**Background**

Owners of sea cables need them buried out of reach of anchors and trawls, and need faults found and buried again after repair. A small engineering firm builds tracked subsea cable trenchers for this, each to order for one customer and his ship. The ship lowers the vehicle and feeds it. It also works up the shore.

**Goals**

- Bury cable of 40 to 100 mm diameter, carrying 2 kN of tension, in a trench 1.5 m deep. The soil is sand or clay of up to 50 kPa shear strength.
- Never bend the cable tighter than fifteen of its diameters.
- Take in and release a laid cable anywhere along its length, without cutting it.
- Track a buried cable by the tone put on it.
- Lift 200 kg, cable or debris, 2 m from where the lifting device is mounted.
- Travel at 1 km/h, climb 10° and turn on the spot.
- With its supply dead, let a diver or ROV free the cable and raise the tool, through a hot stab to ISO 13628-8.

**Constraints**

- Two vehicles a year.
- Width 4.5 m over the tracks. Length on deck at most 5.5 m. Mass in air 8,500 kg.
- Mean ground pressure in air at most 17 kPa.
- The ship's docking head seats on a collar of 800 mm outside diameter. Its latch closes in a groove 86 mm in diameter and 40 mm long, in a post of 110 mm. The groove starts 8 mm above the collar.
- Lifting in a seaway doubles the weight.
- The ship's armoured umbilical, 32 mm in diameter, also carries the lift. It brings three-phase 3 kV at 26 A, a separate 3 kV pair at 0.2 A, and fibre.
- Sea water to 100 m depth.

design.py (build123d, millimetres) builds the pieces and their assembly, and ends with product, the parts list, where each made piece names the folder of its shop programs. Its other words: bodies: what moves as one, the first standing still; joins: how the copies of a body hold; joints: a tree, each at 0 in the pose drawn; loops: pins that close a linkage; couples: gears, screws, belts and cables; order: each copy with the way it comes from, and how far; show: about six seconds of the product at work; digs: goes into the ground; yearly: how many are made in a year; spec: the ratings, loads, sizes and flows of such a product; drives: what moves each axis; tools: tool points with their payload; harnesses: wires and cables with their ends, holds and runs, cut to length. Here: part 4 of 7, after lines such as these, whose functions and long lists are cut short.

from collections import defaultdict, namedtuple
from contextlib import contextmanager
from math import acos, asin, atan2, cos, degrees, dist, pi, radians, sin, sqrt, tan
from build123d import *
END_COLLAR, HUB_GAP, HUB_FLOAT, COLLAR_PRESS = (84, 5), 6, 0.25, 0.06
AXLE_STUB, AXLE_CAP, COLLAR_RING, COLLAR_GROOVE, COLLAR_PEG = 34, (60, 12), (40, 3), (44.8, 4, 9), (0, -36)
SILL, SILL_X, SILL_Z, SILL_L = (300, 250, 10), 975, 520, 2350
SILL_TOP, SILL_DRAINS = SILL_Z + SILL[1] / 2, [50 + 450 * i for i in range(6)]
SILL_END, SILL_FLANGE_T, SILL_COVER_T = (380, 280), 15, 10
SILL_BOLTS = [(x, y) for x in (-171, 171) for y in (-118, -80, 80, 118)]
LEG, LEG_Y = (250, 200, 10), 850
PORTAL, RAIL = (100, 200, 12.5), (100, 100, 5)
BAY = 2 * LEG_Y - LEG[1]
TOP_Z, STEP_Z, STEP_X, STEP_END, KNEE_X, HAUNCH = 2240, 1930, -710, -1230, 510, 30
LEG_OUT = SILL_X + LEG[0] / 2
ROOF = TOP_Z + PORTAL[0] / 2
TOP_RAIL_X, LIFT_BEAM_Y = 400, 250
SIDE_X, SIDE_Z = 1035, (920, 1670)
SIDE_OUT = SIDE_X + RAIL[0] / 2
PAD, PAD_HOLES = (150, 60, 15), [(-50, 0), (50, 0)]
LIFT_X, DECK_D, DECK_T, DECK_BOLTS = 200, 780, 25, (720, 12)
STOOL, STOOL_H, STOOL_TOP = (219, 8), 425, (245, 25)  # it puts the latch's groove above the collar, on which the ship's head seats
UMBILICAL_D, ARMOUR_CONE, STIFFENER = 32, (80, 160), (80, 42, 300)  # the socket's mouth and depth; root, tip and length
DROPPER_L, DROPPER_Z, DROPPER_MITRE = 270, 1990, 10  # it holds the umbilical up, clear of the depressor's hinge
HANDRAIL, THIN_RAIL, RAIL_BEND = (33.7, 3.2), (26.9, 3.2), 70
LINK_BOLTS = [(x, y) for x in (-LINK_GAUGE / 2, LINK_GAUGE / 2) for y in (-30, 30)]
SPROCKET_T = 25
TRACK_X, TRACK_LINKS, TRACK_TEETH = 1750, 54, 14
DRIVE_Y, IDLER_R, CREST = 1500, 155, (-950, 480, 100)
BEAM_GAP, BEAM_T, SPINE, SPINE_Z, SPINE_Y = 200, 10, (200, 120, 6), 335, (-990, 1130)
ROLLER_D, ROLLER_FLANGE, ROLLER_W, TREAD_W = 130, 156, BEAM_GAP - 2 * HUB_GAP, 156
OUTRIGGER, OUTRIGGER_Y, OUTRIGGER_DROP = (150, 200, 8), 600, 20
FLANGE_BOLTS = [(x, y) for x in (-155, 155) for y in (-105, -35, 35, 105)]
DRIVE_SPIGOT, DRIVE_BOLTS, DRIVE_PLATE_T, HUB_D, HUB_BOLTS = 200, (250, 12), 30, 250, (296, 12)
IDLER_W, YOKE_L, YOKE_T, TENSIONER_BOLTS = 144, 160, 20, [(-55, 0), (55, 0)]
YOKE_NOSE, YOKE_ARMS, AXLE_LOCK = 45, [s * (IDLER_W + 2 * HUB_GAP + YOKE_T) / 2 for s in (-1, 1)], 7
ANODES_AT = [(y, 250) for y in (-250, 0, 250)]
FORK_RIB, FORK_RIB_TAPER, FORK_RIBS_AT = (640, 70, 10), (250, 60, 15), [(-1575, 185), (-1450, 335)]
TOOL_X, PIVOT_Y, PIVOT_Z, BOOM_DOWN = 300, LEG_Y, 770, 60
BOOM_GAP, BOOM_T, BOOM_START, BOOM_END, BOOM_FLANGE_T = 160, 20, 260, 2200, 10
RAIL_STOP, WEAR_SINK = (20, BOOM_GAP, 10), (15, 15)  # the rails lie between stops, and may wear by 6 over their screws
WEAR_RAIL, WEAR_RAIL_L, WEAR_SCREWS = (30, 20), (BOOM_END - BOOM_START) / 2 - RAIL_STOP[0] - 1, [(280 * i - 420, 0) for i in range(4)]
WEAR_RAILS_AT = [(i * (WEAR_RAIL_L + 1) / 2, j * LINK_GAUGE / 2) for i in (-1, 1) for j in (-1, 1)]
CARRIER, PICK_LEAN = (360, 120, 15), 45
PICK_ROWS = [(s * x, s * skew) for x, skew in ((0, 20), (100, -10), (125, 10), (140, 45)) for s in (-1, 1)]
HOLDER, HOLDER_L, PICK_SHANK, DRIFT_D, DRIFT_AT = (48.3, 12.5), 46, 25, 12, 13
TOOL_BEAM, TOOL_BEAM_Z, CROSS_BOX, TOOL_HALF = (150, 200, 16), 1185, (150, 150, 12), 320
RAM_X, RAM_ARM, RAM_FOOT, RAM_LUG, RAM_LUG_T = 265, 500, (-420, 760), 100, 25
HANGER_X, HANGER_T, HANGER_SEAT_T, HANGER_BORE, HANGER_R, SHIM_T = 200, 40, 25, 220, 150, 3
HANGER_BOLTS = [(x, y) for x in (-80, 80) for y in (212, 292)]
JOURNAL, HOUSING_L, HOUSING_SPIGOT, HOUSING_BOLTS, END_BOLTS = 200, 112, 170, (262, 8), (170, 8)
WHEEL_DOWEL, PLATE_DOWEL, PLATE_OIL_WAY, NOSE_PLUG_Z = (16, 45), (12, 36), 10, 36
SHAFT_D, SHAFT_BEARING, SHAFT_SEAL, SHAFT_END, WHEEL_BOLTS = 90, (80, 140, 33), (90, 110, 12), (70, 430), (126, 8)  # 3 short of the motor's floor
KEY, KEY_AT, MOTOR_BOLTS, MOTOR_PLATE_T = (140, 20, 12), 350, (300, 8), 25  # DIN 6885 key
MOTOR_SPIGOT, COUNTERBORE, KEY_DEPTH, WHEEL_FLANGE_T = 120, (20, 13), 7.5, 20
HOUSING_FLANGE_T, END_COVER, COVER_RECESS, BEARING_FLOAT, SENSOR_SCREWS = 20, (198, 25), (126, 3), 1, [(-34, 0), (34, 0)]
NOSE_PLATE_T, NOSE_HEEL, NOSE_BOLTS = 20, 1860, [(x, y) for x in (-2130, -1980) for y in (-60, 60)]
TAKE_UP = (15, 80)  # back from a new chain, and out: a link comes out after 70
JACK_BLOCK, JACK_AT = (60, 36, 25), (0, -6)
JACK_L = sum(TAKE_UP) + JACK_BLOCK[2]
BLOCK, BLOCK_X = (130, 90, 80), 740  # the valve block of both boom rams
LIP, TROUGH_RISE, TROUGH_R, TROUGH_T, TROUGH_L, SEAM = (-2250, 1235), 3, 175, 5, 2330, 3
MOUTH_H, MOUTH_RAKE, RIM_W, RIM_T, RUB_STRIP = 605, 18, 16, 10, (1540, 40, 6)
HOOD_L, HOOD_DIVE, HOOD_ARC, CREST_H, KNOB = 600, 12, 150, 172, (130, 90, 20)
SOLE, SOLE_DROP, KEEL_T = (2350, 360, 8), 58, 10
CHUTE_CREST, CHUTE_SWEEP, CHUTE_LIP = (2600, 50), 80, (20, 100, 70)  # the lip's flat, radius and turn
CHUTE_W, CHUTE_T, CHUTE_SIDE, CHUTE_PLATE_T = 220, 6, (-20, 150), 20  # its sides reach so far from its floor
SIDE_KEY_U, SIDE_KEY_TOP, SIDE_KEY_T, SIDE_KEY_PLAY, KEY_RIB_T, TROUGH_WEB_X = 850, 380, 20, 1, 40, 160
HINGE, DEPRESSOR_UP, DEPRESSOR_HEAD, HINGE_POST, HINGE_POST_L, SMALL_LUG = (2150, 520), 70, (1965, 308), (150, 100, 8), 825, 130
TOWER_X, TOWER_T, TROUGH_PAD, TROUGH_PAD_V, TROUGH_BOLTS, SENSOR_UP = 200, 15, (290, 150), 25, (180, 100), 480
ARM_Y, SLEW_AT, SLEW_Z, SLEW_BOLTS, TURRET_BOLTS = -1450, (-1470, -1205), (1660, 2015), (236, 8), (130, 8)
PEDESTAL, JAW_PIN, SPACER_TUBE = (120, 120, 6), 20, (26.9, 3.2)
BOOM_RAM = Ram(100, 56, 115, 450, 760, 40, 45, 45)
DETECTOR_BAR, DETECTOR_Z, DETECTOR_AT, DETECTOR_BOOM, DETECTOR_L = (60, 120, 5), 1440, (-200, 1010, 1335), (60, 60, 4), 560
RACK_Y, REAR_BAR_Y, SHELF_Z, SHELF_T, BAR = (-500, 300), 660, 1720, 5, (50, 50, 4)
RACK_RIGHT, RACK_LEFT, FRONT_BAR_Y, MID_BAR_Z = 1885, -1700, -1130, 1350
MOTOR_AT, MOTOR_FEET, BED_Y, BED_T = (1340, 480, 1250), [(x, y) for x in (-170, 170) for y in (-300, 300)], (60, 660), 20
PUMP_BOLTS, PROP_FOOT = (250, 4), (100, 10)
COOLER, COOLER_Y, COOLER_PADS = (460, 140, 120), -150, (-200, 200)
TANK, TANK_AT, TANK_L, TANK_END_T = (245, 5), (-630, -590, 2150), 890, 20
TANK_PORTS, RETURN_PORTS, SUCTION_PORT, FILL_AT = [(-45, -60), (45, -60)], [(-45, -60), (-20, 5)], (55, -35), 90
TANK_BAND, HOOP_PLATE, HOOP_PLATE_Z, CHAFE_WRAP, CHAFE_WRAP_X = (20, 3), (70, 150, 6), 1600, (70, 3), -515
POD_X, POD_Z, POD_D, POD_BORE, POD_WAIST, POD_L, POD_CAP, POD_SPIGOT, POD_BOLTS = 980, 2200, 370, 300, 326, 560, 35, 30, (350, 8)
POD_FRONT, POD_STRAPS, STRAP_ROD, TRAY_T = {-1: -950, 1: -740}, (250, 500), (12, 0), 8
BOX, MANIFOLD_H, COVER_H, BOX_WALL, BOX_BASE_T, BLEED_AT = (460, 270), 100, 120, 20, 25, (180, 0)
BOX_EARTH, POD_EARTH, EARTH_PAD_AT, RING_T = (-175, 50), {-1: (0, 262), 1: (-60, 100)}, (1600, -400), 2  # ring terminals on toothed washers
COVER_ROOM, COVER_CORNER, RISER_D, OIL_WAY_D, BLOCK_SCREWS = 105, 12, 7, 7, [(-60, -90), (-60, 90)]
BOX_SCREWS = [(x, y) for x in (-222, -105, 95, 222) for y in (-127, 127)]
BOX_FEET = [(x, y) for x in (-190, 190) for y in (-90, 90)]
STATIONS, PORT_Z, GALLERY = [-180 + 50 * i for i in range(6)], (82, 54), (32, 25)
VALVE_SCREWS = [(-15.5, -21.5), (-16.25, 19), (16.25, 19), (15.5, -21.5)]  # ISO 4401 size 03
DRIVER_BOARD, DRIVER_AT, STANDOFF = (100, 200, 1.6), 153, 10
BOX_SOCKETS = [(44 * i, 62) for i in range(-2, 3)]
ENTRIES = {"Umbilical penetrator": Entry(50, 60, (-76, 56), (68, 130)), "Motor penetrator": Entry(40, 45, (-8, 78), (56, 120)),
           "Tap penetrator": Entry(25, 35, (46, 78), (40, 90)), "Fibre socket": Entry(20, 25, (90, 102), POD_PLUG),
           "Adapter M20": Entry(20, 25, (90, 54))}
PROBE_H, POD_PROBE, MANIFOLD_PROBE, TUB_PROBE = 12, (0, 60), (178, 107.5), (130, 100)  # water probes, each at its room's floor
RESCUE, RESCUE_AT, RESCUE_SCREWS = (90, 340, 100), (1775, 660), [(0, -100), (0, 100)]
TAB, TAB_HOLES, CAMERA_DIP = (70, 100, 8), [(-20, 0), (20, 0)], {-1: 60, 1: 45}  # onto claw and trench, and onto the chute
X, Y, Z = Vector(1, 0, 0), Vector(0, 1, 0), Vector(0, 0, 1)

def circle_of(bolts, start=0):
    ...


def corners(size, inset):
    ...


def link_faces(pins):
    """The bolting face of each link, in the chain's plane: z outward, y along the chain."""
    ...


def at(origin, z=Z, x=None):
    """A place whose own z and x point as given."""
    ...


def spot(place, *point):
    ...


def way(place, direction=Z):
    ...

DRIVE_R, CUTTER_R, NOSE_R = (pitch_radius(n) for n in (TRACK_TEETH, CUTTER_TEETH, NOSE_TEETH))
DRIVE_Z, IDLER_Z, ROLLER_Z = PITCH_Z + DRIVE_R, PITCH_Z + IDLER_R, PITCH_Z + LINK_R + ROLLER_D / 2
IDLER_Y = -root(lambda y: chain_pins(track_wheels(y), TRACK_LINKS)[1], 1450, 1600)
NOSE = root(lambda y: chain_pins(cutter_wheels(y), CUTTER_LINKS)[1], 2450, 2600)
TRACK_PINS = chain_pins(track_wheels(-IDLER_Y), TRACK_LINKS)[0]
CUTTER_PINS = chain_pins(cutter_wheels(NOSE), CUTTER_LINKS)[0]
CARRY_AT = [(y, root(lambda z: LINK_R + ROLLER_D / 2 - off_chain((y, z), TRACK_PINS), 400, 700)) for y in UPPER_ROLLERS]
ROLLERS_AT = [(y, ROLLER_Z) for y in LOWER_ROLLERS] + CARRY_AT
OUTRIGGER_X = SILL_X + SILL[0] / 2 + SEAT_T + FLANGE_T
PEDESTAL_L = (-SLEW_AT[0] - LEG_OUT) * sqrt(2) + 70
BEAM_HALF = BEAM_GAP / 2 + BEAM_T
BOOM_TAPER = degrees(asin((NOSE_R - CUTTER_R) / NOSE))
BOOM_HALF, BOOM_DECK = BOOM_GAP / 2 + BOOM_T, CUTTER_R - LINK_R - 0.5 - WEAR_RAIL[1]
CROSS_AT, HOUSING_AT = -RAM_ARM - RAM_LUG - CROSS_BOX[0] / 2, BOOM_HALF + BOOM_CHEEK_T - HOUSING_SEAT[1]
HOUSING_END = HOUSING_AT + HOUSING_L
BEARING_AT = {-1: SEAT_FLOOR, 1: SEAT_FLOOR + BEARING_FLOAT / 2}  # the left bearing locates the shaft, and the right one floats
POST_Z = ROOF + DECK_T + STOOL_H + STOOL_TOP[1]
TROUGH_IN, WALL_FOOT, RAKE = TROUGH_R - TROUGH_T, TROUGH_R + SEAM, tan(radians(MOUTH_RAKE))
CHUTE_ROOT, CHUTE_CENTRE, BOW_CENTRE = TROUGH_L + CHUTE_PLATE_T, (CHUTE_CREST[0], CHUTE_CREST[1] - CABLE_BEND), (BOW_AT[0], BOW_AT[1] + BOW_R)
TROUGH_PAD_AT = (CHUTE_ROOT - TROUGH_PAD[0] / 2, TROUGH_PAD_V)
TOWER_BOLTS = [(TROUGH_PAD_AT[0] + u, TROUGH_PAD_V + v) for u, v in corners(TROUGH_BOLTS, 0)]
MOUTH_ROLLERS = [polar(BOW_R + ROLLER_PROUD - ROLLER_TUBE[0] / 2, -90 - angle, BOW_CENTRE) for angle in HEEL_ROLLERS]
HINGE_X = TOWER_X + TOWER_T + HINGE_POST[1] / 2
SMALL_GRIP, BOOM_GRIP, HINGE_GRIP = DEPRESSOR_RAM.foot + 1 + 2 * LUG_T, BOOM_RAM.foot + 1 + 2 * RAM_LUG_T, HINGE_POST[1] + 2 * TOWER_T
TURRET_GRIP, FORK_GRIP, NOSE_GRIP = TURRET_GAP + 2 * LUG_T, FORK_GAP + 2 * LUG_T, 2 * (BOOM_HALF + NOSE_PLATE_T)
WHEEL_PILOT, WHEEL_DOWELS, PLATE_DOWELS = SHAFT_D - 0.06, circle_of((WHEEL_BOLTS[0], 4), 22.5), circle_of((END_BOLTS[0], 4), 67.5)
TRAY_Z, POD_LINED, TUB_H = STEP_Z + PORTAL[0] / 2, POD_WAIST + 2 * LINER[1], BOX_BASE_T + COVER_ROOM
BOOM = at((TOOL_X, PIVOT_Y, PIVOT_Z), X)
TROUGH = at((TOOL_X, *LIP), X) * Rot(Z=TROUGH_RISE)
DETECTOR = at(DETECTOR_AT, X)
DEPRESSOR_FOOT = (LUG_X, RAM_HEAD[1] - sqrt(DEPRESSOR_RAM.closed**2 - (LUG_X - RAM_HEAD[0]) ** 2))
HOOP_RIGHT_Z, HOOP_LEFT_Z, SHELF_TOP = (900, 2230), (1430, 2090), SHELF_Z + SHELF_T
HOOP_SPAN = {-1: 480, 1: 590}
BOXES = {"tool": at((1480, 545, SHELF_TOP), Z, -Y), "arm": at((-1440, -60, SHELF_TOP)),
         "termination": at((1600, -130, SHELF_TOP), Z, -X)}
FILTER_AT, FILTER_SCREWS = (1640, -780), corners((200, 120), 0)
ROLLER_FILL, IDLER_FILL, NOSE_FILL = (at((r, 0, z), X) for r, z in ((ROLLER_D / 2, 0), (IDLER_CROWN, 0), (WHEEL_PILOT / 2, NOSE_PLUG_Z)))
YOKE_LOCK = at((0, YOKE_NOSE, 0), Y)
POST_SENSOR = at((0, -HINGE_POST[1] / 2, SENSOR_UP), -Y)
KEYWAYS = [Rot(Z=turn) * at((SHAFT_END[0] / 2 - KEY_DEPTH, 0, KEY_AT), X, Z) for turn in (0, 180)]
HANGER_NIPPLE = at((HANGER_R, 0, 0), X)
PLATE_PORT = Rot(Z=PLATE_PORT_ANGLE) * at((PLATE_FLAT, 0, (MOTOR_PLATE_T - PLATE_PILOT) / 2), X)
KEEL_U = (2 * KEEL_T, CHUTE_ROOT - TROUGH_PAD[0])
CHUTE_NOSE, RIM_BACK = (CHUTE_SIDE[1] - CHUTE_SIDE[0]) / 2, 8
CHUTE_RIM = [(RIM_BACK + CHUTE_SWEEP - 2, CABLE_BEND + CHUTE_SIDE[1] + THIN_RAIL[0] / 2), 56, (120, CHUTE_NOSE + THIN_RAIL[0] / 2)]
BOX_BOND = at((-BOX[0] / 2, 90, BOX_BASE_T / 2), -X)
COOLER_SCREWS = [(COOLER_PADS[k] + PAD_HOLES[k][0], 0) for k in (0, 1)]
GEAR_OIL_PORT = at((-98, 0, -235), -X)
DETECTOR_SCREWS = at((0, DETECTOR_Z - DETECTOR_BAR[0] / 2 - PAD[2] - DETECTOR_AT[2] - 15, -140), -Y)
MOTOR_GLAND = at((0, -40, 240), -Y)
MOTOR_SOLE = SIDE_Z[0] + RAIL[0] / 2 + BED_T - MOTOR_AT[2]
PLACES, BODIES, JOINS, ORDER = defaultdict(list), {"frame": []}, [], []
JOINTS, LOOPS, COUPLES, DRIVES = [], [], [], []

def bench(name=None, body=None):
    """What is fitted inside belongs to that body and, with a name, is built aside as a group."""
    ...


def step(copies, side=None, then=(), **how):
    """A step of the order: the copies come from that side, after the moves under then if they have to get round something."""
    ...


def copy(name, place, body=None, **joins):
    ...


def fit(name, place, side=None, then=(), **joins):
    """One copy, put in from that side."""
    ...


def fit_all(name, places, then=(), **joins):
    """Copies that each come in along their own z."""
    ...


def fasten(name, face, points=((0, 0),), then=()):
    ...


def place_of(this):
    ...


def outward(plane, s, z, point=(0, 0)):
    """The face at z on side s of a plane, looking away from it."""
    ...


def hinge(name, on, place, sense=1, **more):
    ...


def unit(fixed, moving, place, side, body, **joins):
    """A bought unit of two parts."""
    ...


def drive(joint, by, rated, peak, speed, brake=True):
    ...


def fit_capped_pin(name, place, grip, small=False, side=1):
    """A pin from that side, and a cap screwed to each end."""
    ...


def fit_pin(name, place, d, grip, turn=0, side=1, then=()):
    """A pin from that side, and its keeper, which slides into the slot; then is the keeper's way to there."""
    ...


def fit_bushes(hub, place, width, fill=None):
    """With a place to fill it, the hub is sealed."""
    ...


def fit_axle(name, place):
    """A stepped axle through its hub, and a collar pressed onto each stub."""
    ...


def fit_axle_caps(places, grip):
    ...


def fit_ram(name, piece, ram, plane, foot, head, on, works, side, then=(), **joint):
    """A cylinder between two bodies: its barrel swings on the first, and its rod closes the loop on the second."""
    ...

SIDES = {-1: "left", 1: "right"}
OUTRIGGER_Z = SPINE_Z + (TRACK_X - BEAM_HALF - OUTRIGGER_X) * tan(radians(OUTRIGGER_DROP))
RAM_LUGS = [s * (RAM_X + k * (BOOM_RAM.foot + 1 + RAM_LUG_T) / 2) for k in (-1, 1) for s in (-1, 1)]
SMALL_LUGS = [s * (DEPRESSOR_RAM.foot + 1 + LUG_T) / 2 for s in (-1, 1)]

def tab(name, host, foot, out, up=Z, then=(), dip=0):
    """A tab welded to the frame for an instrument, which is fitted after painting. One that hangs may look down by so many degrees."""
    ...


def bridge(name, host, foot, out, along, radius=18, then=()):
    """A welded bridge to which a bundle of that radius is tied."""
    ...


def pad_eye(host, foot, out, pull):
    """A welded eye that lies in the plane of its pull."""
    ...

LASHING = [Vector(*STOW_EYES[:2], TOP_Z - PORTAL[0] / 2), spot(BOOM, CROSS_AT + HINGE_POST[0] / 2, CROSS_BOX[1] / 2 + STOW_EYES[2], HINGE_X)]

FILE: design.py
# The frame: all arc welded, then drilled and bored, then painted.
with bench("frame"):
    sills, legs, top_beams, step_beams, step_posts, haunches, rails, posts = {}, {}, {}, {}, {}, {}, {}, {}
    sills[-1] = fit("Sill", at((-SILL_X, -SILL_L / 2, SILL_Z), Y))
    slope = Vector(cos(radians(HAUNCH)), 0, -sin(radians(HAUNCH)))
    for e in (-1, 1):
        y = e * LEG_Y
        legs[-1, e] = fit("Left leg", at((-SILL_X, y, SILL_TOP)), Z, weld=sills[-1])
        step_beams[e] = fit("Step beam", at((STEP_END, y, STEP_Z), X, Z), Z, weld=legs[-1, e])
        fit("Beam cap", at((STEP_END, y, STEP_Z), -X), -X, weld=step_beams[e])
        step_posts[e] = fit("Step post", at((STEP_X, y, STEP_Z)), X, weld=step_beams[e])
        top_beams[e] = fit("Top beam", at((STEP_X, y, TOP_Z), X, Z), Z, weld=step_posts[e])
        haunches[e] = fit("Haunch", at((KNEE_X, y, TOP_Z), slope, slope.cross(Y)), X, weld=top_beams[e])
        fit("Beam cap", at(Vector(KNEE_X, y, TOP_Z) + slope * (LEG_OUT - KNEE_X) / slope.X, X), X, weld=haunches[e])
        legs[1, e] = fit("Right leg", at((SILL_X, y, SILL_TOP)), -Z, weld=haunches[e])
    sills[1] = fit("Sill", at((SILL_X, -SILL_L / 2, SILL_Z), Y), -Z, weld=[legs[1, -1], legs[1, 1]])
    for s in SIDES:
        pair = [legs[s, -1], legs[s, 1]]
        for e in (-1, 1):
            fit("Sill flange", at((s * SILL_X, e * SILL_L / 2, SILL_Z), e * Y), e * Y, weld=sills[s])
            fit("Track seat", at((s * (SILL_X + SILL[0] / 2), e * OUTRIGGER_Y, OUTRIGGER_Z), s * X), s * X, weld=sills[s])
            fit("Bolt pad", at((s * SILL_X, e * 200, SILL_TOP), Z, Y), Z, weld=sills[s])
        for level, z in enumerate(SIDE_Z):
            rails[s, level] = fit("Side rail", at((s * SIDE_X, -BAY / 2, z), Y), s * X, weld=pair)
        for y in RACK_Y:
            posts[s, y] = fit("Side post", at((s * SIDE_X, y, SIDE_Z[0] + RAIL[0] / 2)), s * X, weld=[rails[s, 0], rails[s, 1]])
        rails[s, 2] = fit("Side rail", at((s * POD_X, -BAY / 2, STEP_Z), Y), Z, weld=list((haunches if s > 0 else step_beams).values()))
        tray = fit("Pod tray", at((s * POD_X, POD_FRONT[s] + sum(POD_STRAPS) / 2, TRAY_Z)), Z, weld=rails[s, 2])
        for y in POD_STRAPS:
            fit("Pod saddle", at((s * POD_X, POD_FRONT[s] + y, POD_Z), -Y), Z, weld=tray)
    top_rails = [fit("Side rail", at((STEP_X, -BAY / 2, TOP_Z), Y), Z, weld=list(top_beams.values())),
                 fit("Top rail", at((TOP_RAIL_X, -BAY / 2, TOP_Z), Y, Z), Z, weld=list(top_beams.values()))]
    lift_beams = [fit("Lift beam", at((STEP_X + RAIL[0] / 2, e * LIFT_BEAM_Y, TOP_Z), X, Z), Z, weld=top_rails) for e in (-1, 1)]
    deck = fit("Deck", at((LIFT_X, 0, ROOF)), Z, weld=lift_beams + top_rails[1:])
    stool = fit("Stool", at((LIFT_X, 0, ROOF + DECK_T)), Z, weld=deck)
    fit("Stool top", at((LIFT_X, 0, POST_Z - STOOL_TOP[1])), Z, weld=stool)
    pad_eye(top_beams[1], Vector(TOOL_X, LEG_Y + PORTAL[1] / 2, TOP_Z), Y, -Z)  # plumb over the chute, for the hoist that loads the cable
    pad_eye(top_rails[1], LASHING[0], -Z, LASHING[1] - LASHING[0])
    for x, rail in zip((STEP_X, TOP_RAIL_X), top_rails):
        fit("Bolt pad", at((x, TANK_AT[1], ROOF), Z, Y), Z, weld=rail)
    tie_bar = fit("Tie bar", at((STEP_X + PORTAL[0] / 2, LEG_Y, STEP_Z - 15), X), Y, weld=[step_posts[1], legs[1, 1]])

    # The tool hangs from a beam on the right leg, by eight bolts and two pins.
    tool_beam = fit("Tool beam", at((TOOL_X - TOOL_HALF, PIVOT_Y, TOOL_BEAM_Z), X, Z), Y, weld=legs[1, 1])
    for s in SIDES:
        fit("Hanger seat", BOOM * at((0, 0, s * (HANGER_X + HANGER_T + SHIM_T + HANGER_SEAT_T)), -s * Z, -s * X), -Z, weld=tool_beam)
    for z in RAM_LUGS:
        fit("Ram bracket", BOOM * Pos(Z=z), Z, weld=tool_beam)
    block_pad = at((BLOCK_X, PIVOT_Y + TOOL_BEAM[1] / 2, TOOL_BEAM_Z), Y, -X)
    fit("Bolt pad", block_pad, Y, weld=tool_beam)
    cooler_pads = at((SIDE_X, COOLER_Y, SIDE_Z[0] + RAIL[0] / 2), Z, Y)
    fit_all("Bolt pad", [cooler_pads * Pos(x, 0) for x in COOLER_PADS], [X * -400], weld=rails[1, 0])
    detector_bar = fit("Detector bar", at((-LEG_OUT, DETECTOR_AT[1], DETECTOR_Z), X, Z), Y, weld=legs[-1, 1])
    fit("Bolt pad", DETECTOR * DETECTOR_SCREWS * Pos(Z=-15 - PAD[2]), -Z, weld=detector_bar)
    pedestal_at = (-LEG_OUT, SLEW_AT[1] - SLEW_AT[0] - LEG_OUT, SLEW_Z[0] - 20 - PEDESTAL[1] / 2)
    pedestal = fit("Pedestal", at(pedestal_at, -X - Y, X - Y), -X, weld=legs[-1, -1])
    fit_all("Pedestal cap", [place_of(pedestal) * Pos(Z=PEDESTAL_L)], weld=pedestal)
    fit("Pedestal plate", at((*SLEW_AT, SLEW_Z[0] - 20)), Z, weld=pedestal)
    bed_arms = [fit("Bed arm", at((SIDE_OUT, y, SIDE_Z[0]), X), X, weld=rails[1, 0]) for y in BED_Y]
    fit("Motor bed", at((*MOTOR_AT[:2], SIDE_Z[0] + RAIL[0] / 2)), X, weld=bed_arms)

    # Racks
    bar_z, bars, hoops = SHELF_Z - BAR[0] / 2, {}, {}
    for s, side in SIDES.items():
        for y in RACK_Y:
            bars[s, y] = fit(f"{side.title()} rack bar", at((s * SIDE_OUT, y, bar_z), s * X), s * X, weld=rails[s, 1])
    bars[1, REAR_BAR_Y] = fit("Right rack bar", at((SIDE_OUT, REAR_BAR_Y, bar_z), X), X, weld=rails[1, 1])
    mid_bar = fit("Right rack bar", at((SIDE_OUT, RACK_Y[0], MID_BAR_Z), X), X, weld=posts[1, RACK_Y[0]])
    hanger_bar = fit("Hanger bar", at((-SIDE_OUT, RACK_Y[0], MID_BAR_Z), -X), -X, weld=posts[-1, RACK_Y[0]])
    prop_at = at((SILL_X - 25, FRONT_BAR_Y, SILL_TOP))
    prop = fit("Rack prop", prop_at * Pos(Z=PROP_FOOT[1]), Z, weld=fit("Prop foot", prop_at, Z, weld=sills[1]))
    stringer = fit("Stringer", at((RACK_RIGHT - 60, RACK_Y[0] - BAR[0] / 2, bar_z), -Y), -Y, weld=bars[1, RACK_Y[0]])
    front_bar = fit("Front bar", at((900, FRONT_BAR_Y, bar_z), X), -Y, weld=[prop, stringer])
    fit("Front guard", at((RACK_RIGHT - 15, FRONT_BAR_Y, SHELF_Z), -Y, Z), Z, weld=front_bar)
    shelves = {s: fit(f"{side.title()} shelf", Pos(Z=SHELF_Z), s * X, weld=[bars[key] for key in bars if key[0] == s]) for s, side in SIDES.items()}
    fit("Bolt pad", Pos(*EARTH_PAD_AT, SHELF_TOP), Z, weld=shelves[1])
    for y in RACK_Y:
        hoops[1, y] = fit("Right hoop", at((SIDE_OUT, y, HOOP_RIGHT_Z[0]), -Y), X, weld=[rails[1, 0], bars[1, y], shelves[1]])
        hoops[-1, y] = fit("Left hoop", at((-SIDE_OUT, y, HOOP_LEFT_Z[0]), Y, -X), -X, weld=[posts[-1, y], bars[-1, y], shelves[-1]])

    near, far, r = RACK_Y[0], RACK_Y[1], HANDRAIL[0] / 2
    fit("Hoop plate", at((RACK_RIGHT + r + HOOP_PLATE[0] / 2, near + HOOP_PLATE[2] / 2, HOOP_PLATE_Z), -Y), X, weld=hoops[1, near])
    tab("Compensator", mid_bar, (1520, near - BAR[0] / 2, MID_BAR_Z), -Y, -Z)
    tab("Compensator", hanger_bar, (-1460, near - BAR[0] / 2, MID_BAR_Z), -Y, -Z)
    tab("Small compensator", bars[1, near], (1340, near - BAR[0] / 2, bar_z - 8), -Y, -Z, [Z * -20, Y * -800])
    tab("Small compensator", hoops[-1, near], (-1340, near - r, HOOP_LEFT_Z[1]), -Y, -Z, [X * -600])
    tab("Small compensator", bars[1, far], (1740, far + BAR[0] / 2, bar_z - 8), Y, -Z, [X * 500])
    tab("Sonar", hoops[1, near], (1410, near + r, HOOP_RIGHT_Z[1]), Y)
    tab("Beacon", hoops[-1, near], (-1370, near + r, HOOP_LEFT_Z[1]), Y)
    tab("Pan and tilt camera", hoops[-1, near], (-1520, near - r, HOOP_LEFT_Z[1]), -Y)
    for e, dip in CAMERA_DIP.items():
        tab("Camera", top_beams[e], (50, e * (LEG_Y + PORTAL[1] / 2), TOP_Z), e * Y, -Z, dip=dip)
    tab("Camera", hoops[1, far], (1740, far + r, HOOP_RIGHT_Z[1]), Y, -Z)
    tab("Lamp", hoops[1, near], (1720, near - r, HOOP_RIGHT_Z[1]), -Y, -Z)
    tab("Lamp", hoops[1, near], (1500, near - r, HOOP_RIGHT_Z[1]), -Y, -Z)
    tab("Lamp", hoops[1, far], (1520, far + r, HOOP_RIGHT_Z[1]), Y, -Z)
    tab("Lamp", hoops[-1, far], (-1450, far + r, HOOP_LEFT_Z[1]), Y)
    tab("Lamp", top_beams[1], (-400, LEG_Y + PORTAL[1] / 2, TOP_Z + 20), Y, -Z)
    tab("Lamp", top_beams[1], (-200, LEG_Y - PORTAL[1] / 2, TOP_Z - 20), -Y, -Z, [Z * -150, Y * 800])

    leg_in, leg_back, rail_top, tie_z = SILL_X - LEG[0] / 2, LEG_Y + LEG[1] / 2, SIDE_Z[1] + RAIL[0] / 2, STEP_Z - 15
    for what, x, y, radius in (("leg", 1040, 880, 20), ("pickup", 920, 790, 4)):
        for z in (1500, 850):
            bridge(f"right {what} {z}", legs[1, 1], (x, leg_back, z), Y, Z, radius)
            bridge(f"left {what} {z}", legs[-1, 1], (-leg_in, y, z), X, Z, radius)
    for name, y, radius in (("cross", 660, 18), ("boom", 530, 10), ("umbilical", -54, 18)):
        bridge(f"{name} rail", rails[1, 1], (SIDE_X, y, rail_top), Z, X, radius)
    dropper_foot = Vector(TOP_RAIL_X + (PORTAL[1] + BAR[0]) / 2, 0, DROPPER_Z)
    dropper = fit("Dropper", at(dropper_foot + Y * (BAR[1] - BAR[2]) / 2), -Z, weld=top_rails[1])
    bridge("dropper", dropper, dropper_foot, -Z.rotate(Axis.Y, DROPPER_MITRE), X.rotate(Axis.Y, DROPPER_MITRE), UMBILICAL_D / 2)
    bridge("drain rail", rails[-1, 1], (RAIL[0] / 2 - SIDE_X, 150, SIDE_Z[1]), X, Y, 7, [X * 400, Y * -2000])
    bridge("rear bar", bars[1, REAR_BAR_Y], (1560, REAR_BAR_Y, SHELF_Z - BAR[0]), -Z, Y, 7)
    bridge("supply rail", rails[-1, 1], (-SIDE_X + 30, -60, rail_top), Z, X, 27)
    for s, side in SIDES.items():
        bridge(f"{side} level rail", rails[s, 1], (s * SIDE_X, -360, rail_top), Z, Y, 5)
        bridge(f"{side} level post", posts[s, near], (s * SIDE_X, near - RAIL[0] / 2, 1440), -Y, Z, 5, [X * -400 * s])
    bridge("level shelf", shelves[1], (1670, 55, SHELF_TOP), Z, X, 3)
    for x in (550, -400):
        bridge(f"tie bar {x}", tie_bar, (x, LEG_Y - BAR[0] / 2, tie_z), -Y, X)
    for x in (550, 50):
        bridge(f"supply {x}", tie_bar, (x, LEG_Y + BAR[0] / 2, tie_z), Y, X, 27)
    bridge("top rail", top_rails[0], (STEP_X, -330, ROOF), Z, Y, 6)
    bridge("front beam", top_beams[-1], (-400, -LEG_Y - 50, ROOF), Z, X, 6)
    for x in (200, 440):
        bridge(f"tool beam {x}", tool_beam, (x, PIVOT_Y + TOOL_BEAM[1] / 2, TOOL_BEAM_Z), Y, X)
    bridge("post", posts[1, far], (SIDE_X, far - RAIL[0] / 2, 1500), -Y, X, 14)
    bridge("near post", posts[1, near], (SIDE_X - RAIL[0] / 2, near, 1520), -X, Z, 14, [X * -400, Y * -2000])
    bridge("leg front", legs[1, 1], (leg_in + 50, LEG_Y - LEG[1] / 2, 1000), -Y, Z, 14)
    for s, y in ((-1, 200), (-1, 560), (1, 520), (1, 280)):
        bridge(f"{SIDES[s]} rail {y}", rails[s, 2], (s * POD_X, y, TRAY_Z), Z, Y, 17 - 2 * s)
    for x in (-560, -100, 350):
        bridge(f"top beam {x}", top_beams[1], (x, LEG_Y + 60, ROOF), Z, X, 17)
    for s, x, z in ((1, RACK_RIGHT - HOOP_SPAN[1], 1950), (-1, RACK_LEFT + HOOP_SPAN[-1], 1930)):
        bridge(f"{SIDES[s]} hoop", hoops[s, near], (x, near + r, z), Y, Z, 7)
    bridge("far hoop", hoops[1, far], (RACK_RIGHT - HOOP_SPAN[1], far + r, 2030), Y, X, 7)
    bridge("arm shelf", shelves[-1], (SLEW_AT[0], -470, SHELF_TOP), Z, Y, 24)
    stanchion = fit("Hose horn", at((STEP_END - 6, -790, STEP_Z + 15), -X), -X, weld="Beam cap-1")
    bridge("stanchion", stanchion, (STEP_END - 141, -790, STEP_Z + 38), -X, Y, 22)
    bridge("pedestal", pedestal, spot(place_of(pedestal), -PEDESTAL[0] / 2, 0, 300), Y - X, Z, 13)
    bridge("detector bar", detector_bar, (-360, DETECTOR_AT[1], DETECTOR_Z + DETECTOR_BAR[0] / 2), Z, X, 6)
step(["@frame"])
step([copy("Chafe wrap", at((CHAFE_WRAP_X, -LEG_Y, TOP_Z), X, Z), glue=top_beams[-1])], in_place="wound")  # under the camera's cable

for s in SIDES:
    for e in (-1, 1):
        face = at((s * SILL_X, e * (SILL_L / 2 + SILL_FLANGE_T), SILL_Z), e * Y)
        fit("Sill cover", face, e * Y)
        fasten("Bolt M12x25", face * Pos(Z=SILL_COVER_T), SILL_BOLTS)
        face = at((s * SILL_X, e * 200, SILL_TOP + PAD[2]), Z, Y)
        fit("Anode", face, -s * X)
        fasten("Bolt M10x20", face * Pos(Z=10), PAD_HOLES, [Z * 60, X * 600 * s])

# The track units
FINAL_DRIVES = {}
for s, side in SIDES.items():
    track = at((s * TRACK_X, 0, 0), X)
    idler_at, drive_at = track * Pos(IDLER_Y, IDLER_Z), track * Pos(DRIVE_Y, DRIVE_Z)
    bulkhead_at = at((s * TRACK_X, SPINE_Y[0] - YOKE_T, IDLER_Z), Y, -X)
    with bench(f"{side} track unit"):
        with bench(f"{side} track beam"):
            spine = fit("Track spine", at((s * TRACK_X, SPINE_Y[0], SPINE_Z), Y))
            bulkhead = fit("Bulkhead", bulkhead_at, -Y, weld=spine)
            cheeks = {k: fit("Track side", track * Pos(Z=k * (BEAM_GAP + BEAM_T) / 2), k * X, weld=[spine, bulkhead]) for k in (-1, 1)}
            for k, cheek in cheeks.items():
                for root_at in FORK_RIBS_AT:
                    fit("Fork rib", track * at((*root_at, k * BEAM_HALF), -k * Y, X), k * X, weld=cheek)
            fit("Drive plate", drive_at * Pos(Z=-s * (BEAM_HALF + DRIVE_PLATE_T / 2)), -s * X, weld=cheeks[-s])
            down = Vector(s * cos(radians(OUTRIGGER_DROP)), 0, -sin(radians(OUTRIGGER_DROP)))
            for y in (-OUTRIGGER_Y, OUTRIGGER_Y):
                start = (s * OUTRIGGER_X, y, OUTRIGGER_Z)
                outrigger = fit("Outrigger", at(start, down, down.cross(Y) * s), -s * X, weld=cheeks[-s])
                fit("Outrigger flange", at(start, -s * X), -s * X, weld=outrigger)
        step([f"@{side} track beam"])

        yoke_at = at((s * TRACK_X, IDLER_Y + YOKE_L, IDLER_Z), Y)
        with bench(f"{side} yoke"):
            back = fit("Yoke back", yoke_at)
            arms = [fit("Yoke arm", idler_at * Pos(Z=z) * Rot(Z=90), -Y, weld=back) for z in YOKE_ARMS]
            fit("Tensioner", yoke_at * Pos(Z=YOKE_T), Y)
            fasten("Bolt M12x40", yoke_at * Rot(X=180), TENSIONER_BOLTS)
        step([f"@{side} yoke"], -Y)
        fasten("Bolt M12x40", bulkhead_at * Pos(Z=YOKE_T), TENSIONER_BOLTS)
        with bench(f"{side} idler", f"{side} idler"):
            wheels = {f"{side} idler": fit("Idler", idler_at)}
            fit_bushes(wheels[f"{side} idler"], idler_at, IDLER_W, IDLER_FILL)
            collars = [idler_at * Rot(Z=90) * Rot(Y=turn) * Pos(Z=IDLER_W / 2 + HUB_GAP) for turn in (0, 180)]
            for number, collar in enumerate(collars, 1):
                with bench(f"{side} idler collar {number}", "frame"):
                    fit("Idler collar", collar)
                    fit("Collar O-ring", collar * Pos(Z=-COLLAR_GROOVE[2]), way(collar))
                step([f"@{side} idler collar {number}"], way(collar))
        step([f"@{side} idler"], -Y)
        fit_all("Collar screw", [collar * Pos(*COLLAR_PEG, YOKE_T + 0.5) for collar in collars])
        fit_capped_pin("Idler axle", idler_at, 2 * BEAM_HALF, side=s)
        fit_all("Screw M10x30", [place_of(arm) * YOKE_LOCK for arm in arms])
        hinge(f"{side} idler", "frame", idler_at)
        for number, centre in enumerate(ROLLERS_AT, 1):
            name, place = f"{side} roller {number}", track * Pos(*centre)
            with bench(name):
                with bench(body=name):
                    wheels[name] = fit("Track roller", place)
                    fit_bushes(wheels[name], place, ROLLER_W, ROLLER_FILL)
                fit_axle("Roller axle", place)
            step([f"@{name}"], Z if centre in CARRY_AT else -Z)
            hinge(name, "frame", place)
        fit_axle_caps([track * Pos(*centre) for centre in ROLLERS_AT], 2 * BEAM_HALF)
        anodes = [outward(track, k, BEAM_HALF, centre) for centre in ANODES_AT for k in (-1, 1)]
        fit_all("Anode", anodes)
        fit_all("Bolt M10x20", [anode * Pos(*p, 10) for anode in anodes for p in PAD_HOLES])

        FINAL_DRIVES[s] = outward(drive_at, s, 0)
        in_mesh = min(TRACK_PINS, key=lambda p: dist(p, (DRIVE_Y + DRIVE_R, DRIVE_Z)))
        hub_at = FINAL_DRIVES[s] * Rot(Z=s * degrees(atan2(in_mesh[1] - DRIVE_Z, in_mesh[0] - DRIVE_Y)))
        motor = [copy("Final drive case", FINAL_DRIVES[s]), copy("Final drive hub", hub_at, f"{side} track")]
        step(motor, s * X)
        fasten("Bolt M16x50", outward(drive_at, -s, BEAM_HALF + DRIVE_PLATE_T), circle_of(DRIVE_BOLTS))
        fasten("Drive compensator", FINAL_DRIVES[s] * GEAR_OIL_PORT)
        with bench(body=f"{side} track"):
            driver = fit("Track sprocket", hub_at, s * X)
            fasten("Bolt M16x45", hub_at * Pos(Z=SPROCKET_T / 2), circle_of(HUB_BOLTS))
        hinge(f"{side} track", "frame", drive_at)
        drive(f"{side} track", motor, 5500, 6400, 72)  # 45 cm3 x 45 at 200 bar
    step([f"@{side} track unit"], s * X)
    for y in (-OUTRIGGER_Y, OUTRIGGER_Y):
        fasten("Bolt M24x50", at((s * OUTRIGGER_X, y, OUTRIGGER_Z), s * X), FLANGE_BOLTS)
    belt = copy("Track chain", track)
    step([belt], in_place="opened")
    COUPLES += [{"follows": name, "drive": f"{side} track", "between": [wheel, driver], "belt": belt} for name, wheel in wheels.items()]
    shoes = [track * face for face in link_faces(TRACK_PINS)]
    for number, shoe in enumerate(shoes, 1):
        with bench(f"{side} shoe {number}"):  # the spar is bedded in polyurethane, and the screws clamp it
            fit("Shoe spar", shoe * at((0, 0, 0), -Y), -way(shoe), glue=fit("Track shoe", shoe))
    step([f"@{side} shoe {number + 1}" for number in range(TRACK_LINKS)], s * X)
    fit_all("Shoulder screw", [shoe * Pos(*p) for shoe in shoes for p in LINK_BOLTS])

# The power unit
MOTOR = Pos(MOTOR_AT)
PUMP = MOTOR * at((0, -450, 0), -Y)
with bench("power unit"):
    motor = [copy("Electric motor", MOTOR), copy("Electric motor rotor", PUMP, "pump")]
    step(motor)
    unit("Pump", "Pump shaft", PUMP, -Y, "pump")
    fasten("Bolt M16x45", PUMP * Pos(Z=25), circle_of(PUMP_BOLTS, 45))
    motor_socket = fasten("Motor penetrator", MOTOR * MOTOR_GLAND)[0]
step(["@power unit"], Y)
fasten("Bolt M16x40", MOTOR * at((0, 0, MOTOR_SOLE - BED_T), -Z), MOTOR_FEET)
hinge("pump", "frame", PUMP)
drive("pump", motor, 715, 1400, 8820, brake=False)  # 110 kW at 1470 rpm
TANK_ENDS = [at(TANK_AT, -X, -Y), at(Vector(TANK_AT) + X * TANK_L, X)]
hanger_at = at(((STEP_X + TOP_RAIL_X) / 2, TANK_AT[1], ROOF + PAD[2]))
with bench("reservoir"):
    shell = fit("Tank shell", at(TANK_AT, X))
    fit("Tank band", at(TANK_AT, X) * Pos(Z=(TANK_L - TANK_BAND[0]) / 2), X, weld=shell)
    ends = [fit(name, end, way(end), weld=shell) for name, end in zip(("Tank end", "Suction end"), TANK_ENDS)]
    fill_boss = fit("Fill boss", Pos(TANK_AT) * Pos(FILL_AT, 0, TANK[0] / 2), Z, weld=shell)
    fit("Tank hanger", hanger_at, Z, weld=ends)
step(["@reservoir"], Z)
fasten("Bolt M10x20", hanger_at * Pos(Z=10), corners((TOP_RAIL_X - STEP_X, 100), 0))
fasten("Fill plug", place_of(fill_boss) * Pos(Z=TANK_END_T))
mouths = [end * Pos(*p, TANK_END_T) for end, ports in zip(TANK_ENDS, (TANK_PORTS, RETURN_PORTS)) for p in ports]
TANK_FITTINGS = dict(zip(("compensator", "track drain", "return", "pump drain"), fit_all("Adapter M24", mouths)))
fasten("Suction valve", TANK_ENDS[1] * Pos(*SUCTION_PORT, TANK_END_T))
fit("Oil cooler", cooler_pads * Pos(Z=PAD[2]), -X, [Y * -2000])
fasten("Bolt M10x20", cooler_pads * Pos(Z=PAD[2] + 10), COOLER_SCREWS, [X * -400])
FILTER = at((*FILTER_AT, SHELF_Z))
step([copy("Filter", FILTER)], path=[[0, 0, -60], [0, -700, 0]])
fasten("Bolt M10x20", FILTER * Pos(Z=SHELF_T), FILTER_SCREWS)


def fit_board(name, place, size):
    fasten("Standoff", place, corners(size, 5))
    board = fit(name, place * Pos(Z=STANDOFF), way(place))
    fasten("Screw M3x6", place * Pos(Z=STANDOFF + size[2]), corners(size, 5))
    return board


# The oil-filled boxes
BOX_PARTS, SPARE_STATION = {}, ("tool", 3)  # kept for the jet tool
RESCUED = {"boom": ("tool", 4), "depressor": ("tool", 5), "claw": ("arm", 0)}  # their A lines raise or open them
for name, box in BOXES.items():
    parts = BOX_PARTS[name] = {}
    with bench(f"{name} box"):
        if name == "termination":
            floor, top = box * Pos(Z=BOX_BASE_T), box * Pos(Z=TUB_H)
            fit("Termination box", box)
            for piece, entry in ENTRIES.items():
                parts[piece] = fasten(piece, box * at((BOX[0] / 2, *entry.at), X))[0]
            parts["block"] = fit("Terminal block", floor * Pos(-60, 0), Z, [Z * COVER_ROOM])
            fasten("Screw M6x16", floor * Pos(Z=8), BLOCK_SCREWS)
            parts["earths"] = fasten("Screw M6x8", floor * Pos(*BOX_EARTH, RING_T)) + fasten("Bolt M10x16", box * BOX_BOND * Pos(Z=RING_T))
            parts["probe"] = fasten("Box probe", floor, [TUB_PROBE], [Z * COVER_ROOM])[0]
            parts["gasket"] = fit("Box gasket", top * Rot(X=180), Z)
            fit("Termination lid", top, Z)
            fasten("Screw M8x30", top * Pos(Z=COVER_H - COVER_ROOM), BOX_SCREWS)
            fasten("Blanking plug", top * Pos(*BLEED_AT, COVER_H - COVER_ROOM))
        else:
            top = box * Pos(Z=MANIFOLD_H)
            fit("Manifold", box)
            parts["work"] = []
            for station, x in enumerate(STATIONS):
                b = "Port plug" if (name, station) == SPARE_STATION else "Adapter M14"
                a = "Shuttle valve" if (name, station) in RESCUED.values() else b
                parts["work"].append([fasten(kind, box * at((x, -BOX[1] / 2, z), -Y))[0] for kind, z in zip((a, b), PORT_Z)])
            mouths = [box * at((e * BOX[0] / 2, y, GALLERY[1]), e * X, e * Y) for e in (1, -1) for y in (GALLERY[0], -GALLERY[0])]
            onward = ["Return tee", "Adapter M24"] if name == "tool" else ["Fill plug"] * 2
            parts["supply"] = [fasten(kind, mouth)[0] for kind, mouth in zip(["Adapter M24"] * 2 + onward, mouths)]
            parts["valves"] = fasten("Valve", top, [(x, 0) for x in STATIONS])
            fasten("Screw M5x50", top * Pos(Z=42), [(x + u, v) for x in STATIONS for u, v in VALVE_SCREWS])
            parts["probe"] = fasten("Box probe", top, [MANIFOLD_PROBE])[0]
            parts["board"] = fit_board("Valve driver board", top * Pos(DRIVER_AT, 0), DRIVER_BOARD)
            parts["gasket"] = fit("Box gasket", top, Z)
            with bench(f"{name} box cover"):
                fit("Box cover", top)
                mouths = [top * at((BOX[0] / 2, y, z), X) for y, z in BOX_SOCKETS]
                parts["sockets"] = {k: fasten("Box socket", mouths[k])[0] for k in ((0, 1, 2, 3) if name == "tool" else (0, 2, 3))}
                parts["vent"] = fasten("Adapter M20", mouths[-1])[0]
                fit_all("Blanking plug", [*(mouth for k, mouth in enumerate(mouths[:-1]) if k not in parts["sockets"]), top * Pos(*BLEED_AT, COVER_H)])
            step([f"@{name} box cover"], Z)
            fasten("Screw M8x130", top * Pos(Z=COVER_H), BOX_SCREWS)
    step([f"@{name} box"], Z)
    fasten("Bolt M10x16", box * at((0, 0, -SHELF_T), -Z), BOX_FEET)
frame_earth = fasten("Bolt M10x16", Pos(*EARTH_PAD_AT, SHELF_TOP + PAD[2] + RING_T), PAD_HOLES[1:])[0]
# With pump, 24 V or umbilical dead, a diver or ROV stabs a supply in here. Each paddle sends it through a shuttle valve, past the
# centred spool: the claw and the depressor open and free the cable, and the boom rises. The oil comes back from the tank line.
rescue_panel = fit("Rescue panel", Pos(*RESCUE_AT, SHELF_TOP), Z)
fasten("Bolt M10x20", at((*RESCUE_AT, SHELF_Z), -Z), RESCUE_SCREWS)

# The cutter is built on a bench and lifted to its seats.
NOSE_AT = BOOM * Pos(-NOSE, 0)
HINGE_AT = TROUGH * Pos(*HINGE, HINGE_X)
HOOD = TROUGH * Pos(-MOUTH_H * RAKE, MOUTH_H) * Rot(Z=-HOOD_DIVE)
CHUTE, BOW = TROUGH * Pos(*CHUTE_CENTRE), TROUGH * Pos(*BOW_CENTRE)
RUNS = [BOOM * Rot(Z=-s * BOOM_TAPER) * at((-(BOOM_START + BOOM_END) / 2, s * BOOM_DECK, 0), s * Y) for s in (-1, 1)]


def meshed(centre, r):
    """The place of a cutter wheel, turned so that the chain's bushes lie in its gaps."""
    x, y = min(CUTTER_PINS, key=lambda p: dist(p, (centre + r, 0)))
    return BOOM * Pos(centre, 0) * Rot(Z=degrees(atan2(y, x - centre)))


def on_mouth(v):
    """A place in the raked plane of the mouth, at that height."""
    return TROUGH * Pos(-v * RAKE, v) * Rot(Z=MOUTH_RAKE) * at((0, 0, 0), -X, Z)

with bench("cutter", "boom"):
    with bench("boom"):
        cross_box = fit("Cross box", BOOM * Pos(CROSS_AT, 0, -TOOL_HALF))
        walls = [fit("Boom side", BOOM * Pos(Z=s * (BOOM_GAP + BOOM_T) / 2), s * X, weld=cross_box) for s in SIDES]
        for run in RUNS:
            flange = fit("Boom flange", run * Pos(Z=-BOOM_FLANGE_T), way(run), weld=walls)
            fit_all("Rail stop", [run * Pos(e * (BOOM_END - BOOM_START - RAIL_STOP[0]) / 2, 0) for e in (-1, 1)], weld=flange)
        jacks = [BOOM * at((TAKE_UP[0] - NOSE_HEEL, 0, s * (BOOM_HALF + JACK_BLOCK[1] / 2)), X, s * Y) for s in SIDES]
        towers = {}
        for s, wall, jack in zip(SIDES, walls, jacks):
            fit("Boom cheek", outward(BOOM, s, BOOM_HALF), s * X, weld=wall)
            fit("Jack block", jack, s * X, weld=wall)
            towers[s] = fit("Hinge tower" if s > 0 else "Tower", BOOM * Pos(Z=s * (TOWER_X + TOWER_T / 2)), s * X, weld=cross_box)
        for z in RAM_LUGS:
            fit("Ram lug", BOOM * Pos(-RAM_ARM, 0, z) * Rot(Z=-90), Y, weld=cross_box)
        hinge_post = fit("Hinge post", BOOM * at((CROSS_AT, CROSS_BOX[1] / 2, HINGE_X), Y), X, weld=[cross_box, towers[1]])
        fit("Hinge cheek", BOOM * Pos(Z=HINGE_X + (HINGE_GRIP - TOWER_T) / 2), X, weld=hinge_post)
        for z in SMALL_LUGS:
            fit("Post lug", BOOM * Pos(*DEPRESSOR_FOOT, HINGE_X + z) * Rot(Z=90), -Y, weld=hinge_post)
        bridge("hinge post", hinge_post, spot(BOOM, CROSS_AT, 170, HINGE_X + HINGE_POST[1] / 2), X, Y, 14)
        pad_eye(hinge_post, LASHING[1], Y, LASHING[0] - LASHING[1])
    step(["@boom"])
    wear_rails = [run * Pos(*p) for run in RUNS for p in WEAR_RAILS_AT]
    fit_all("Wear rail", wear_rails)
    fit_all("Screw M8x20", [rail * Pos(*p, WEAR_RAIL[1] - WEAR_SINK[1]) for rail in wear_rails for p in WEAR_SCREWS])

    shaft_at = meshed(0, CUTTER_R)
    with bench(body="cutter chain"):
        driver = fit("Cutter sprocket", shaft_at, Y)
        shaft = fit("Cutter shaft", shaft_at, -X)
        fit_all("Wheel dowel", [shaft_at * Pos(*p, SPROCKET_T / 2 - WHEEL_DOWEL[1]) for p in WHEEL_DOWELS], press=shaft)
        fasten("Screw M12x40", shaft_at * Pos(Z=SPROCKET_T / 2), circle_of(WHEEL_BOLTS))
    for s in SIDES:
        face = outward(BOOM, s, HOUSING_AT)
        with bench(f"{SIDES[s]} trunnion"):
            trunnion = fit("Trunnion", face)
            fit("Shaft seal", face * at((0, 0, 1 - SHAFT_SEAL[2]), -Z), -s * X, press=trunnion)
        step([f"@{SIDES[s]} trunnion"], s * X)
        fasten("Bolt M16x40", face * Pos(Z=HOUSING_FLANGE_T), circle_of(HOUSING_BOLTS))
        unit("Bearing outer ring", "Bearing inner ring", outward(BOOM, s, BEARING_AT[s]), s * X, "cutter chain", press=shaft)
        with bench(f"{SIDES[s]} hanger", "frame"):
            hanger = fit("Hanger", BOOM * Pos(Z=s * (HANGER_X + HANGER_T / 2)))
            fit("Trunnion bush", outward(BOOM, s, HANGER_X), -s * X, press=hanger)
            fasten("Grease nipple", place_of(hanger) * HANGER_NIPPLE)
        step([f"@{SIDES[s]} hanger"], s * X)
    COVER_AT, PLATE_AT = outward(BOOM, -1, HOUSING_END), outward(BOOM, 1, HOUSING_END)
    CUTTER_MOTOR = PLATE_AT * Pos(Z=MOTOR_PLATE_T)
    fit("Bearing cover", COVER_AT, -X)
    fasten("Screw M12x45", COVER_AT * Pos(Z=25), circle_of(END_BOLTS))
    with bench(body="cutter chain"):
        fit_all("Shaft key", [shaft_at * keyway for keyway in KEYWAYS])
    fit_all("Plate dowel", [PLATE_AT * Pos(*p, -PLATE_DOWEL[1] / 2) for p in PLATE_DOWELS], press=trunnion)
    fit("Motor plate", PLATE_AT, X)
    # Both bearing housings are full of oil, which these keep above the sea's pressure.
    fit_all("Bearing compensator", [COVER_AT * Pos(Z=END_COVER[1]), PLATE_AT * PLATE_PORT])
    fasten("Screw M12x30", PLATE_AT * Pos(Z=MOTOR_PLATE_T - COUNTERBORE[1]), circle_of(END_BOLTS))
    motor = unit("Cutter motor case", "Cutter motor rotor", CUTTER_MOTOR, X, "cutter chain")
    PLACES["Cutter motor rotor"][0] = shaft_at * Pos(Z=HOUSING_END + MOTOR_PLATE_T)
    fasten("Bolt M16x45", CUTTER_MOTOR * Pos(Z=25), circle_of(MOTOR_BOLTS, 22.5), [X * 250])

    wheel_at = meshed(-NOSE, -NOSE_R)
    with bench("nose"):
        with bench(body="nose wheel"):
            hub = fit("Nose hub", wheel_at)
            fit_bushes(hub, wheel_at, ROLLER_W, NOSE_FILL)
            wheel = fit("Nose wheel", wheel_at, X)
            fasten("Screw M12x40", wheel_at * Pos(Z=SPROCKET_T / 2), circle_of(WHEEL_BOLTS))
        fit_axle("Nose axle", NOSE_AT)
        for s in SIDES:
            fit("Nose plate", BOOM * Pos(Z=s * (BOOM_HALF + NOSE_PLATE_T / 2)), s * X)
        fit_axle_caps([NOSE_AT], NOSE_GRIP)
    step(["@nose"], -Y)
    slots = [outward(BOOM, s, BOOM_HALF + NOSE_PLATE_T, p) for s in SIDES for p in NOSE_BOLTS]
    fit_all("Washer", slots)
    fit_all("Bolt M16x40", [slot * Pos(Z=3) for slot in slots])
    fit_all("Jack screw", [jack * Pos(*JACK_AT, JACK_L - TAKE_UP[0]) for jack in jacks])
    belt = copy("Cutter chain", BOOM)
    step([belt], in_place="opened")
    carriers = [BOOM * face for face in link_faces(CUTTER_PINS)]
    for number, carrier in enumerate(carriers):
        across, skew = PICK_ROWS[number % len(PICK_ROWS)]
        socket = carrier * Pos(across, -15, CARRIER[2]) * Rot(Z=-skew) * at((0, 0, 0), Z + Y, Y - Z)  # leans the way the chain runs
        with bench(f"carrier {number + 1}"):
            holder = fit("Pick holder", socket, way(carrier), weld=fit("Carrier plate", carrier))
            fit("Pick", socket * Pos(Z=HOLDER_L), way(socket), press=holder)  # its sleeve grips
        step([f"@carrier {number + 1}"], way(carrier))
    fit_all("Bolt M12x35", [carrier * Pos(*p, CARRIER[2]) for carrier in carriers for p in LINK_BOLTS])

    BOOM_RAMS = {}
    for s, side in SIDES.items():
        foot, head = spot(BOOM, *RAM_FOOT, s * RAM_X), BOOM * Pos(-RAM_ARM, 0, s * RAM_X)
        BOOM_RAMS[s] = fit_ram(f"{side} boom", "Boom", BOOM_RAM, BOOM, foot, head.position, "frame", "boom", (Y + Z).normalized())
        fit_pin("Boom ram pin", head, BOOM_RAM.pin, BOOM_GRIP, turn=-90, side=s)
step(["@cutter"], -Y)
for s in SIDES:
    fit("Hanger shim", outward(BOOM, s, HANGER_X + HANGER_T, (0, (HANGER_BOLTS[0][1] + HANGER_BOLTS[1][1]) / 2)), Y)
    fit_all("Bolt M24x60", [outward(BOOM, s, HANGER_X + HANGER_T + SHIM_T + HANGER_SEAT_T, p) for p in HANGER_BOLTS])
    fit_pin("Boom ram pin", BOOM * Pos(*RAM_FOOT, s * RAM_X), BOOM_RAM.pin, BOOM_GRIP, turn=90, side=s)
boom_block = fit("Boom valve block", block_pad * Pos(Z=PAD[2]), Y)
fasten("Screw M10x25", block_pad * Pos(Z=PAD[2] + 12), PAD_HOLES, [Y * BLOCK[2]])
hinge("boom", "frame", BOOM, range=[0, BOOM_DOWN], holds_by=BOOM_RAMS[1])
hinge("cutter chain", "boom", BOOM)
hinge("nose wheel", "boom", NOSE_AT)
COUPLES.append({"follows": "nose wheel", "drive": "cutter chain", "between": [wheel, driver], "belt": belt})
drive("cutter chain", motor, 4000, 4450, 720, brake=False)  # 1.4 litres at 200 bar
drive("boom", BOOM_RAMS[1], 45000, 66000, 2)

# Chute and trough are one open channel that rides on the boom. Nothing spans it, and nothing reaches the tool from the left:
# with the depressor raised, a bight of cable goes in or out from that side. It is held at two places, 2000 apart: by the claw
# behind the portal, and by a sling from the pad eye over the chute, whose hoist a deck hand or diver works.
with bench(body="boom"):
    with bench("trough"):
        trough = fit("Trough shell", TROUGH)
        fit("Mouth rim", on_mouth(TROUGH_R), way(on_mouth(0)), weld=trough)
        keel = fit("Keel", TROUGH * Pos(sum(KEEL_U) / 2, -SOLE_DROP / 2, -KEEL_T / 2), -Z, weld=trough)
        cradles = [fit(name, TROUGH * at((u, 0, 0), X, -Z), -way(TROUGH, Y), weld=[trough, keel])
                   for name, u in (("Sole cradle", KEEL_U[0] - KEEL_T), ("Pad cradle", KEEL_U[1]))]
        cradles += [fit("Key rib", TROUGH * at((SIDE_KEY_U + s * KEY_RIB_T / 2, 0, 0), -s * X, s * Z), s * X, weld=[trough, keel]) for s in SIDES]
        chute_plate = fit("Chute plate", TROUGH * at((TROUGH_L, 0, 0), X, -Z), way(TROUGH, X), weld=trough)
        sole = fit("Sole", TROUGH * at((SOLE[0] / 2, -SOLE_DROP, 0), -Y), -Z, weld=[keel, chute_plate, *cradles])
        for name, u in (("Heel web", KEEL_U[0]), ("Trough web", SIDE_KEY_U + KEY_RIB_T / 2)):
            fit(name, TROUGH * Pos(u, -SOLE_DROP, TROUGH_WEB_X), X, weld=[trough, sole, cradles[-1]])
        fit_all("Trough pad", [outward(TROUGH, s, TROUGH_R, TROUGH_PAD_AT) for s in SIDES], weld=[cradles[1], chute_plate])
        chute_floor = fit("Chute floor", CHUTE * Rot(Z=90 - CHUTE_SWEEP) * Pos(Z=-CHUTE_W / 2), way(TROUGH, X), weld=chute_plate)
        for s in SIDES:
            place = CHUTE * Pos(Z=s * (CHUTE_W + CHUTE_T) / 2)
            chute_side = fit("Chute side", place, s * X, weld=[chute_floor, chute_plate])
            fit("Chute rim", place * Rot(Z=RIM_BACK) * at((0, CHUTE_RIM[0][1], 0), -Z), s * X, weld=chute_side)
    step(["@trough"], Z, [Y * 3600])
    fit_all("Bolt M16x35", [outward(TROUGH, s, TOWER_X + TOWER_T, p) for s in SIDES for p in TOWER_BOLTS])
    fit("Angle sensor", place_of(hinge_post) * POST_SENSOR, X)
    fasten("Screw M6x16", place_of(hinge_post) * POST_SENSOR * Pos(Z=6), SENSOR_SCREWS)
CABLE_ROLLERS = [f"cable roller {number + 1}" for number in range(len(MOUTH_ROLLERS))]
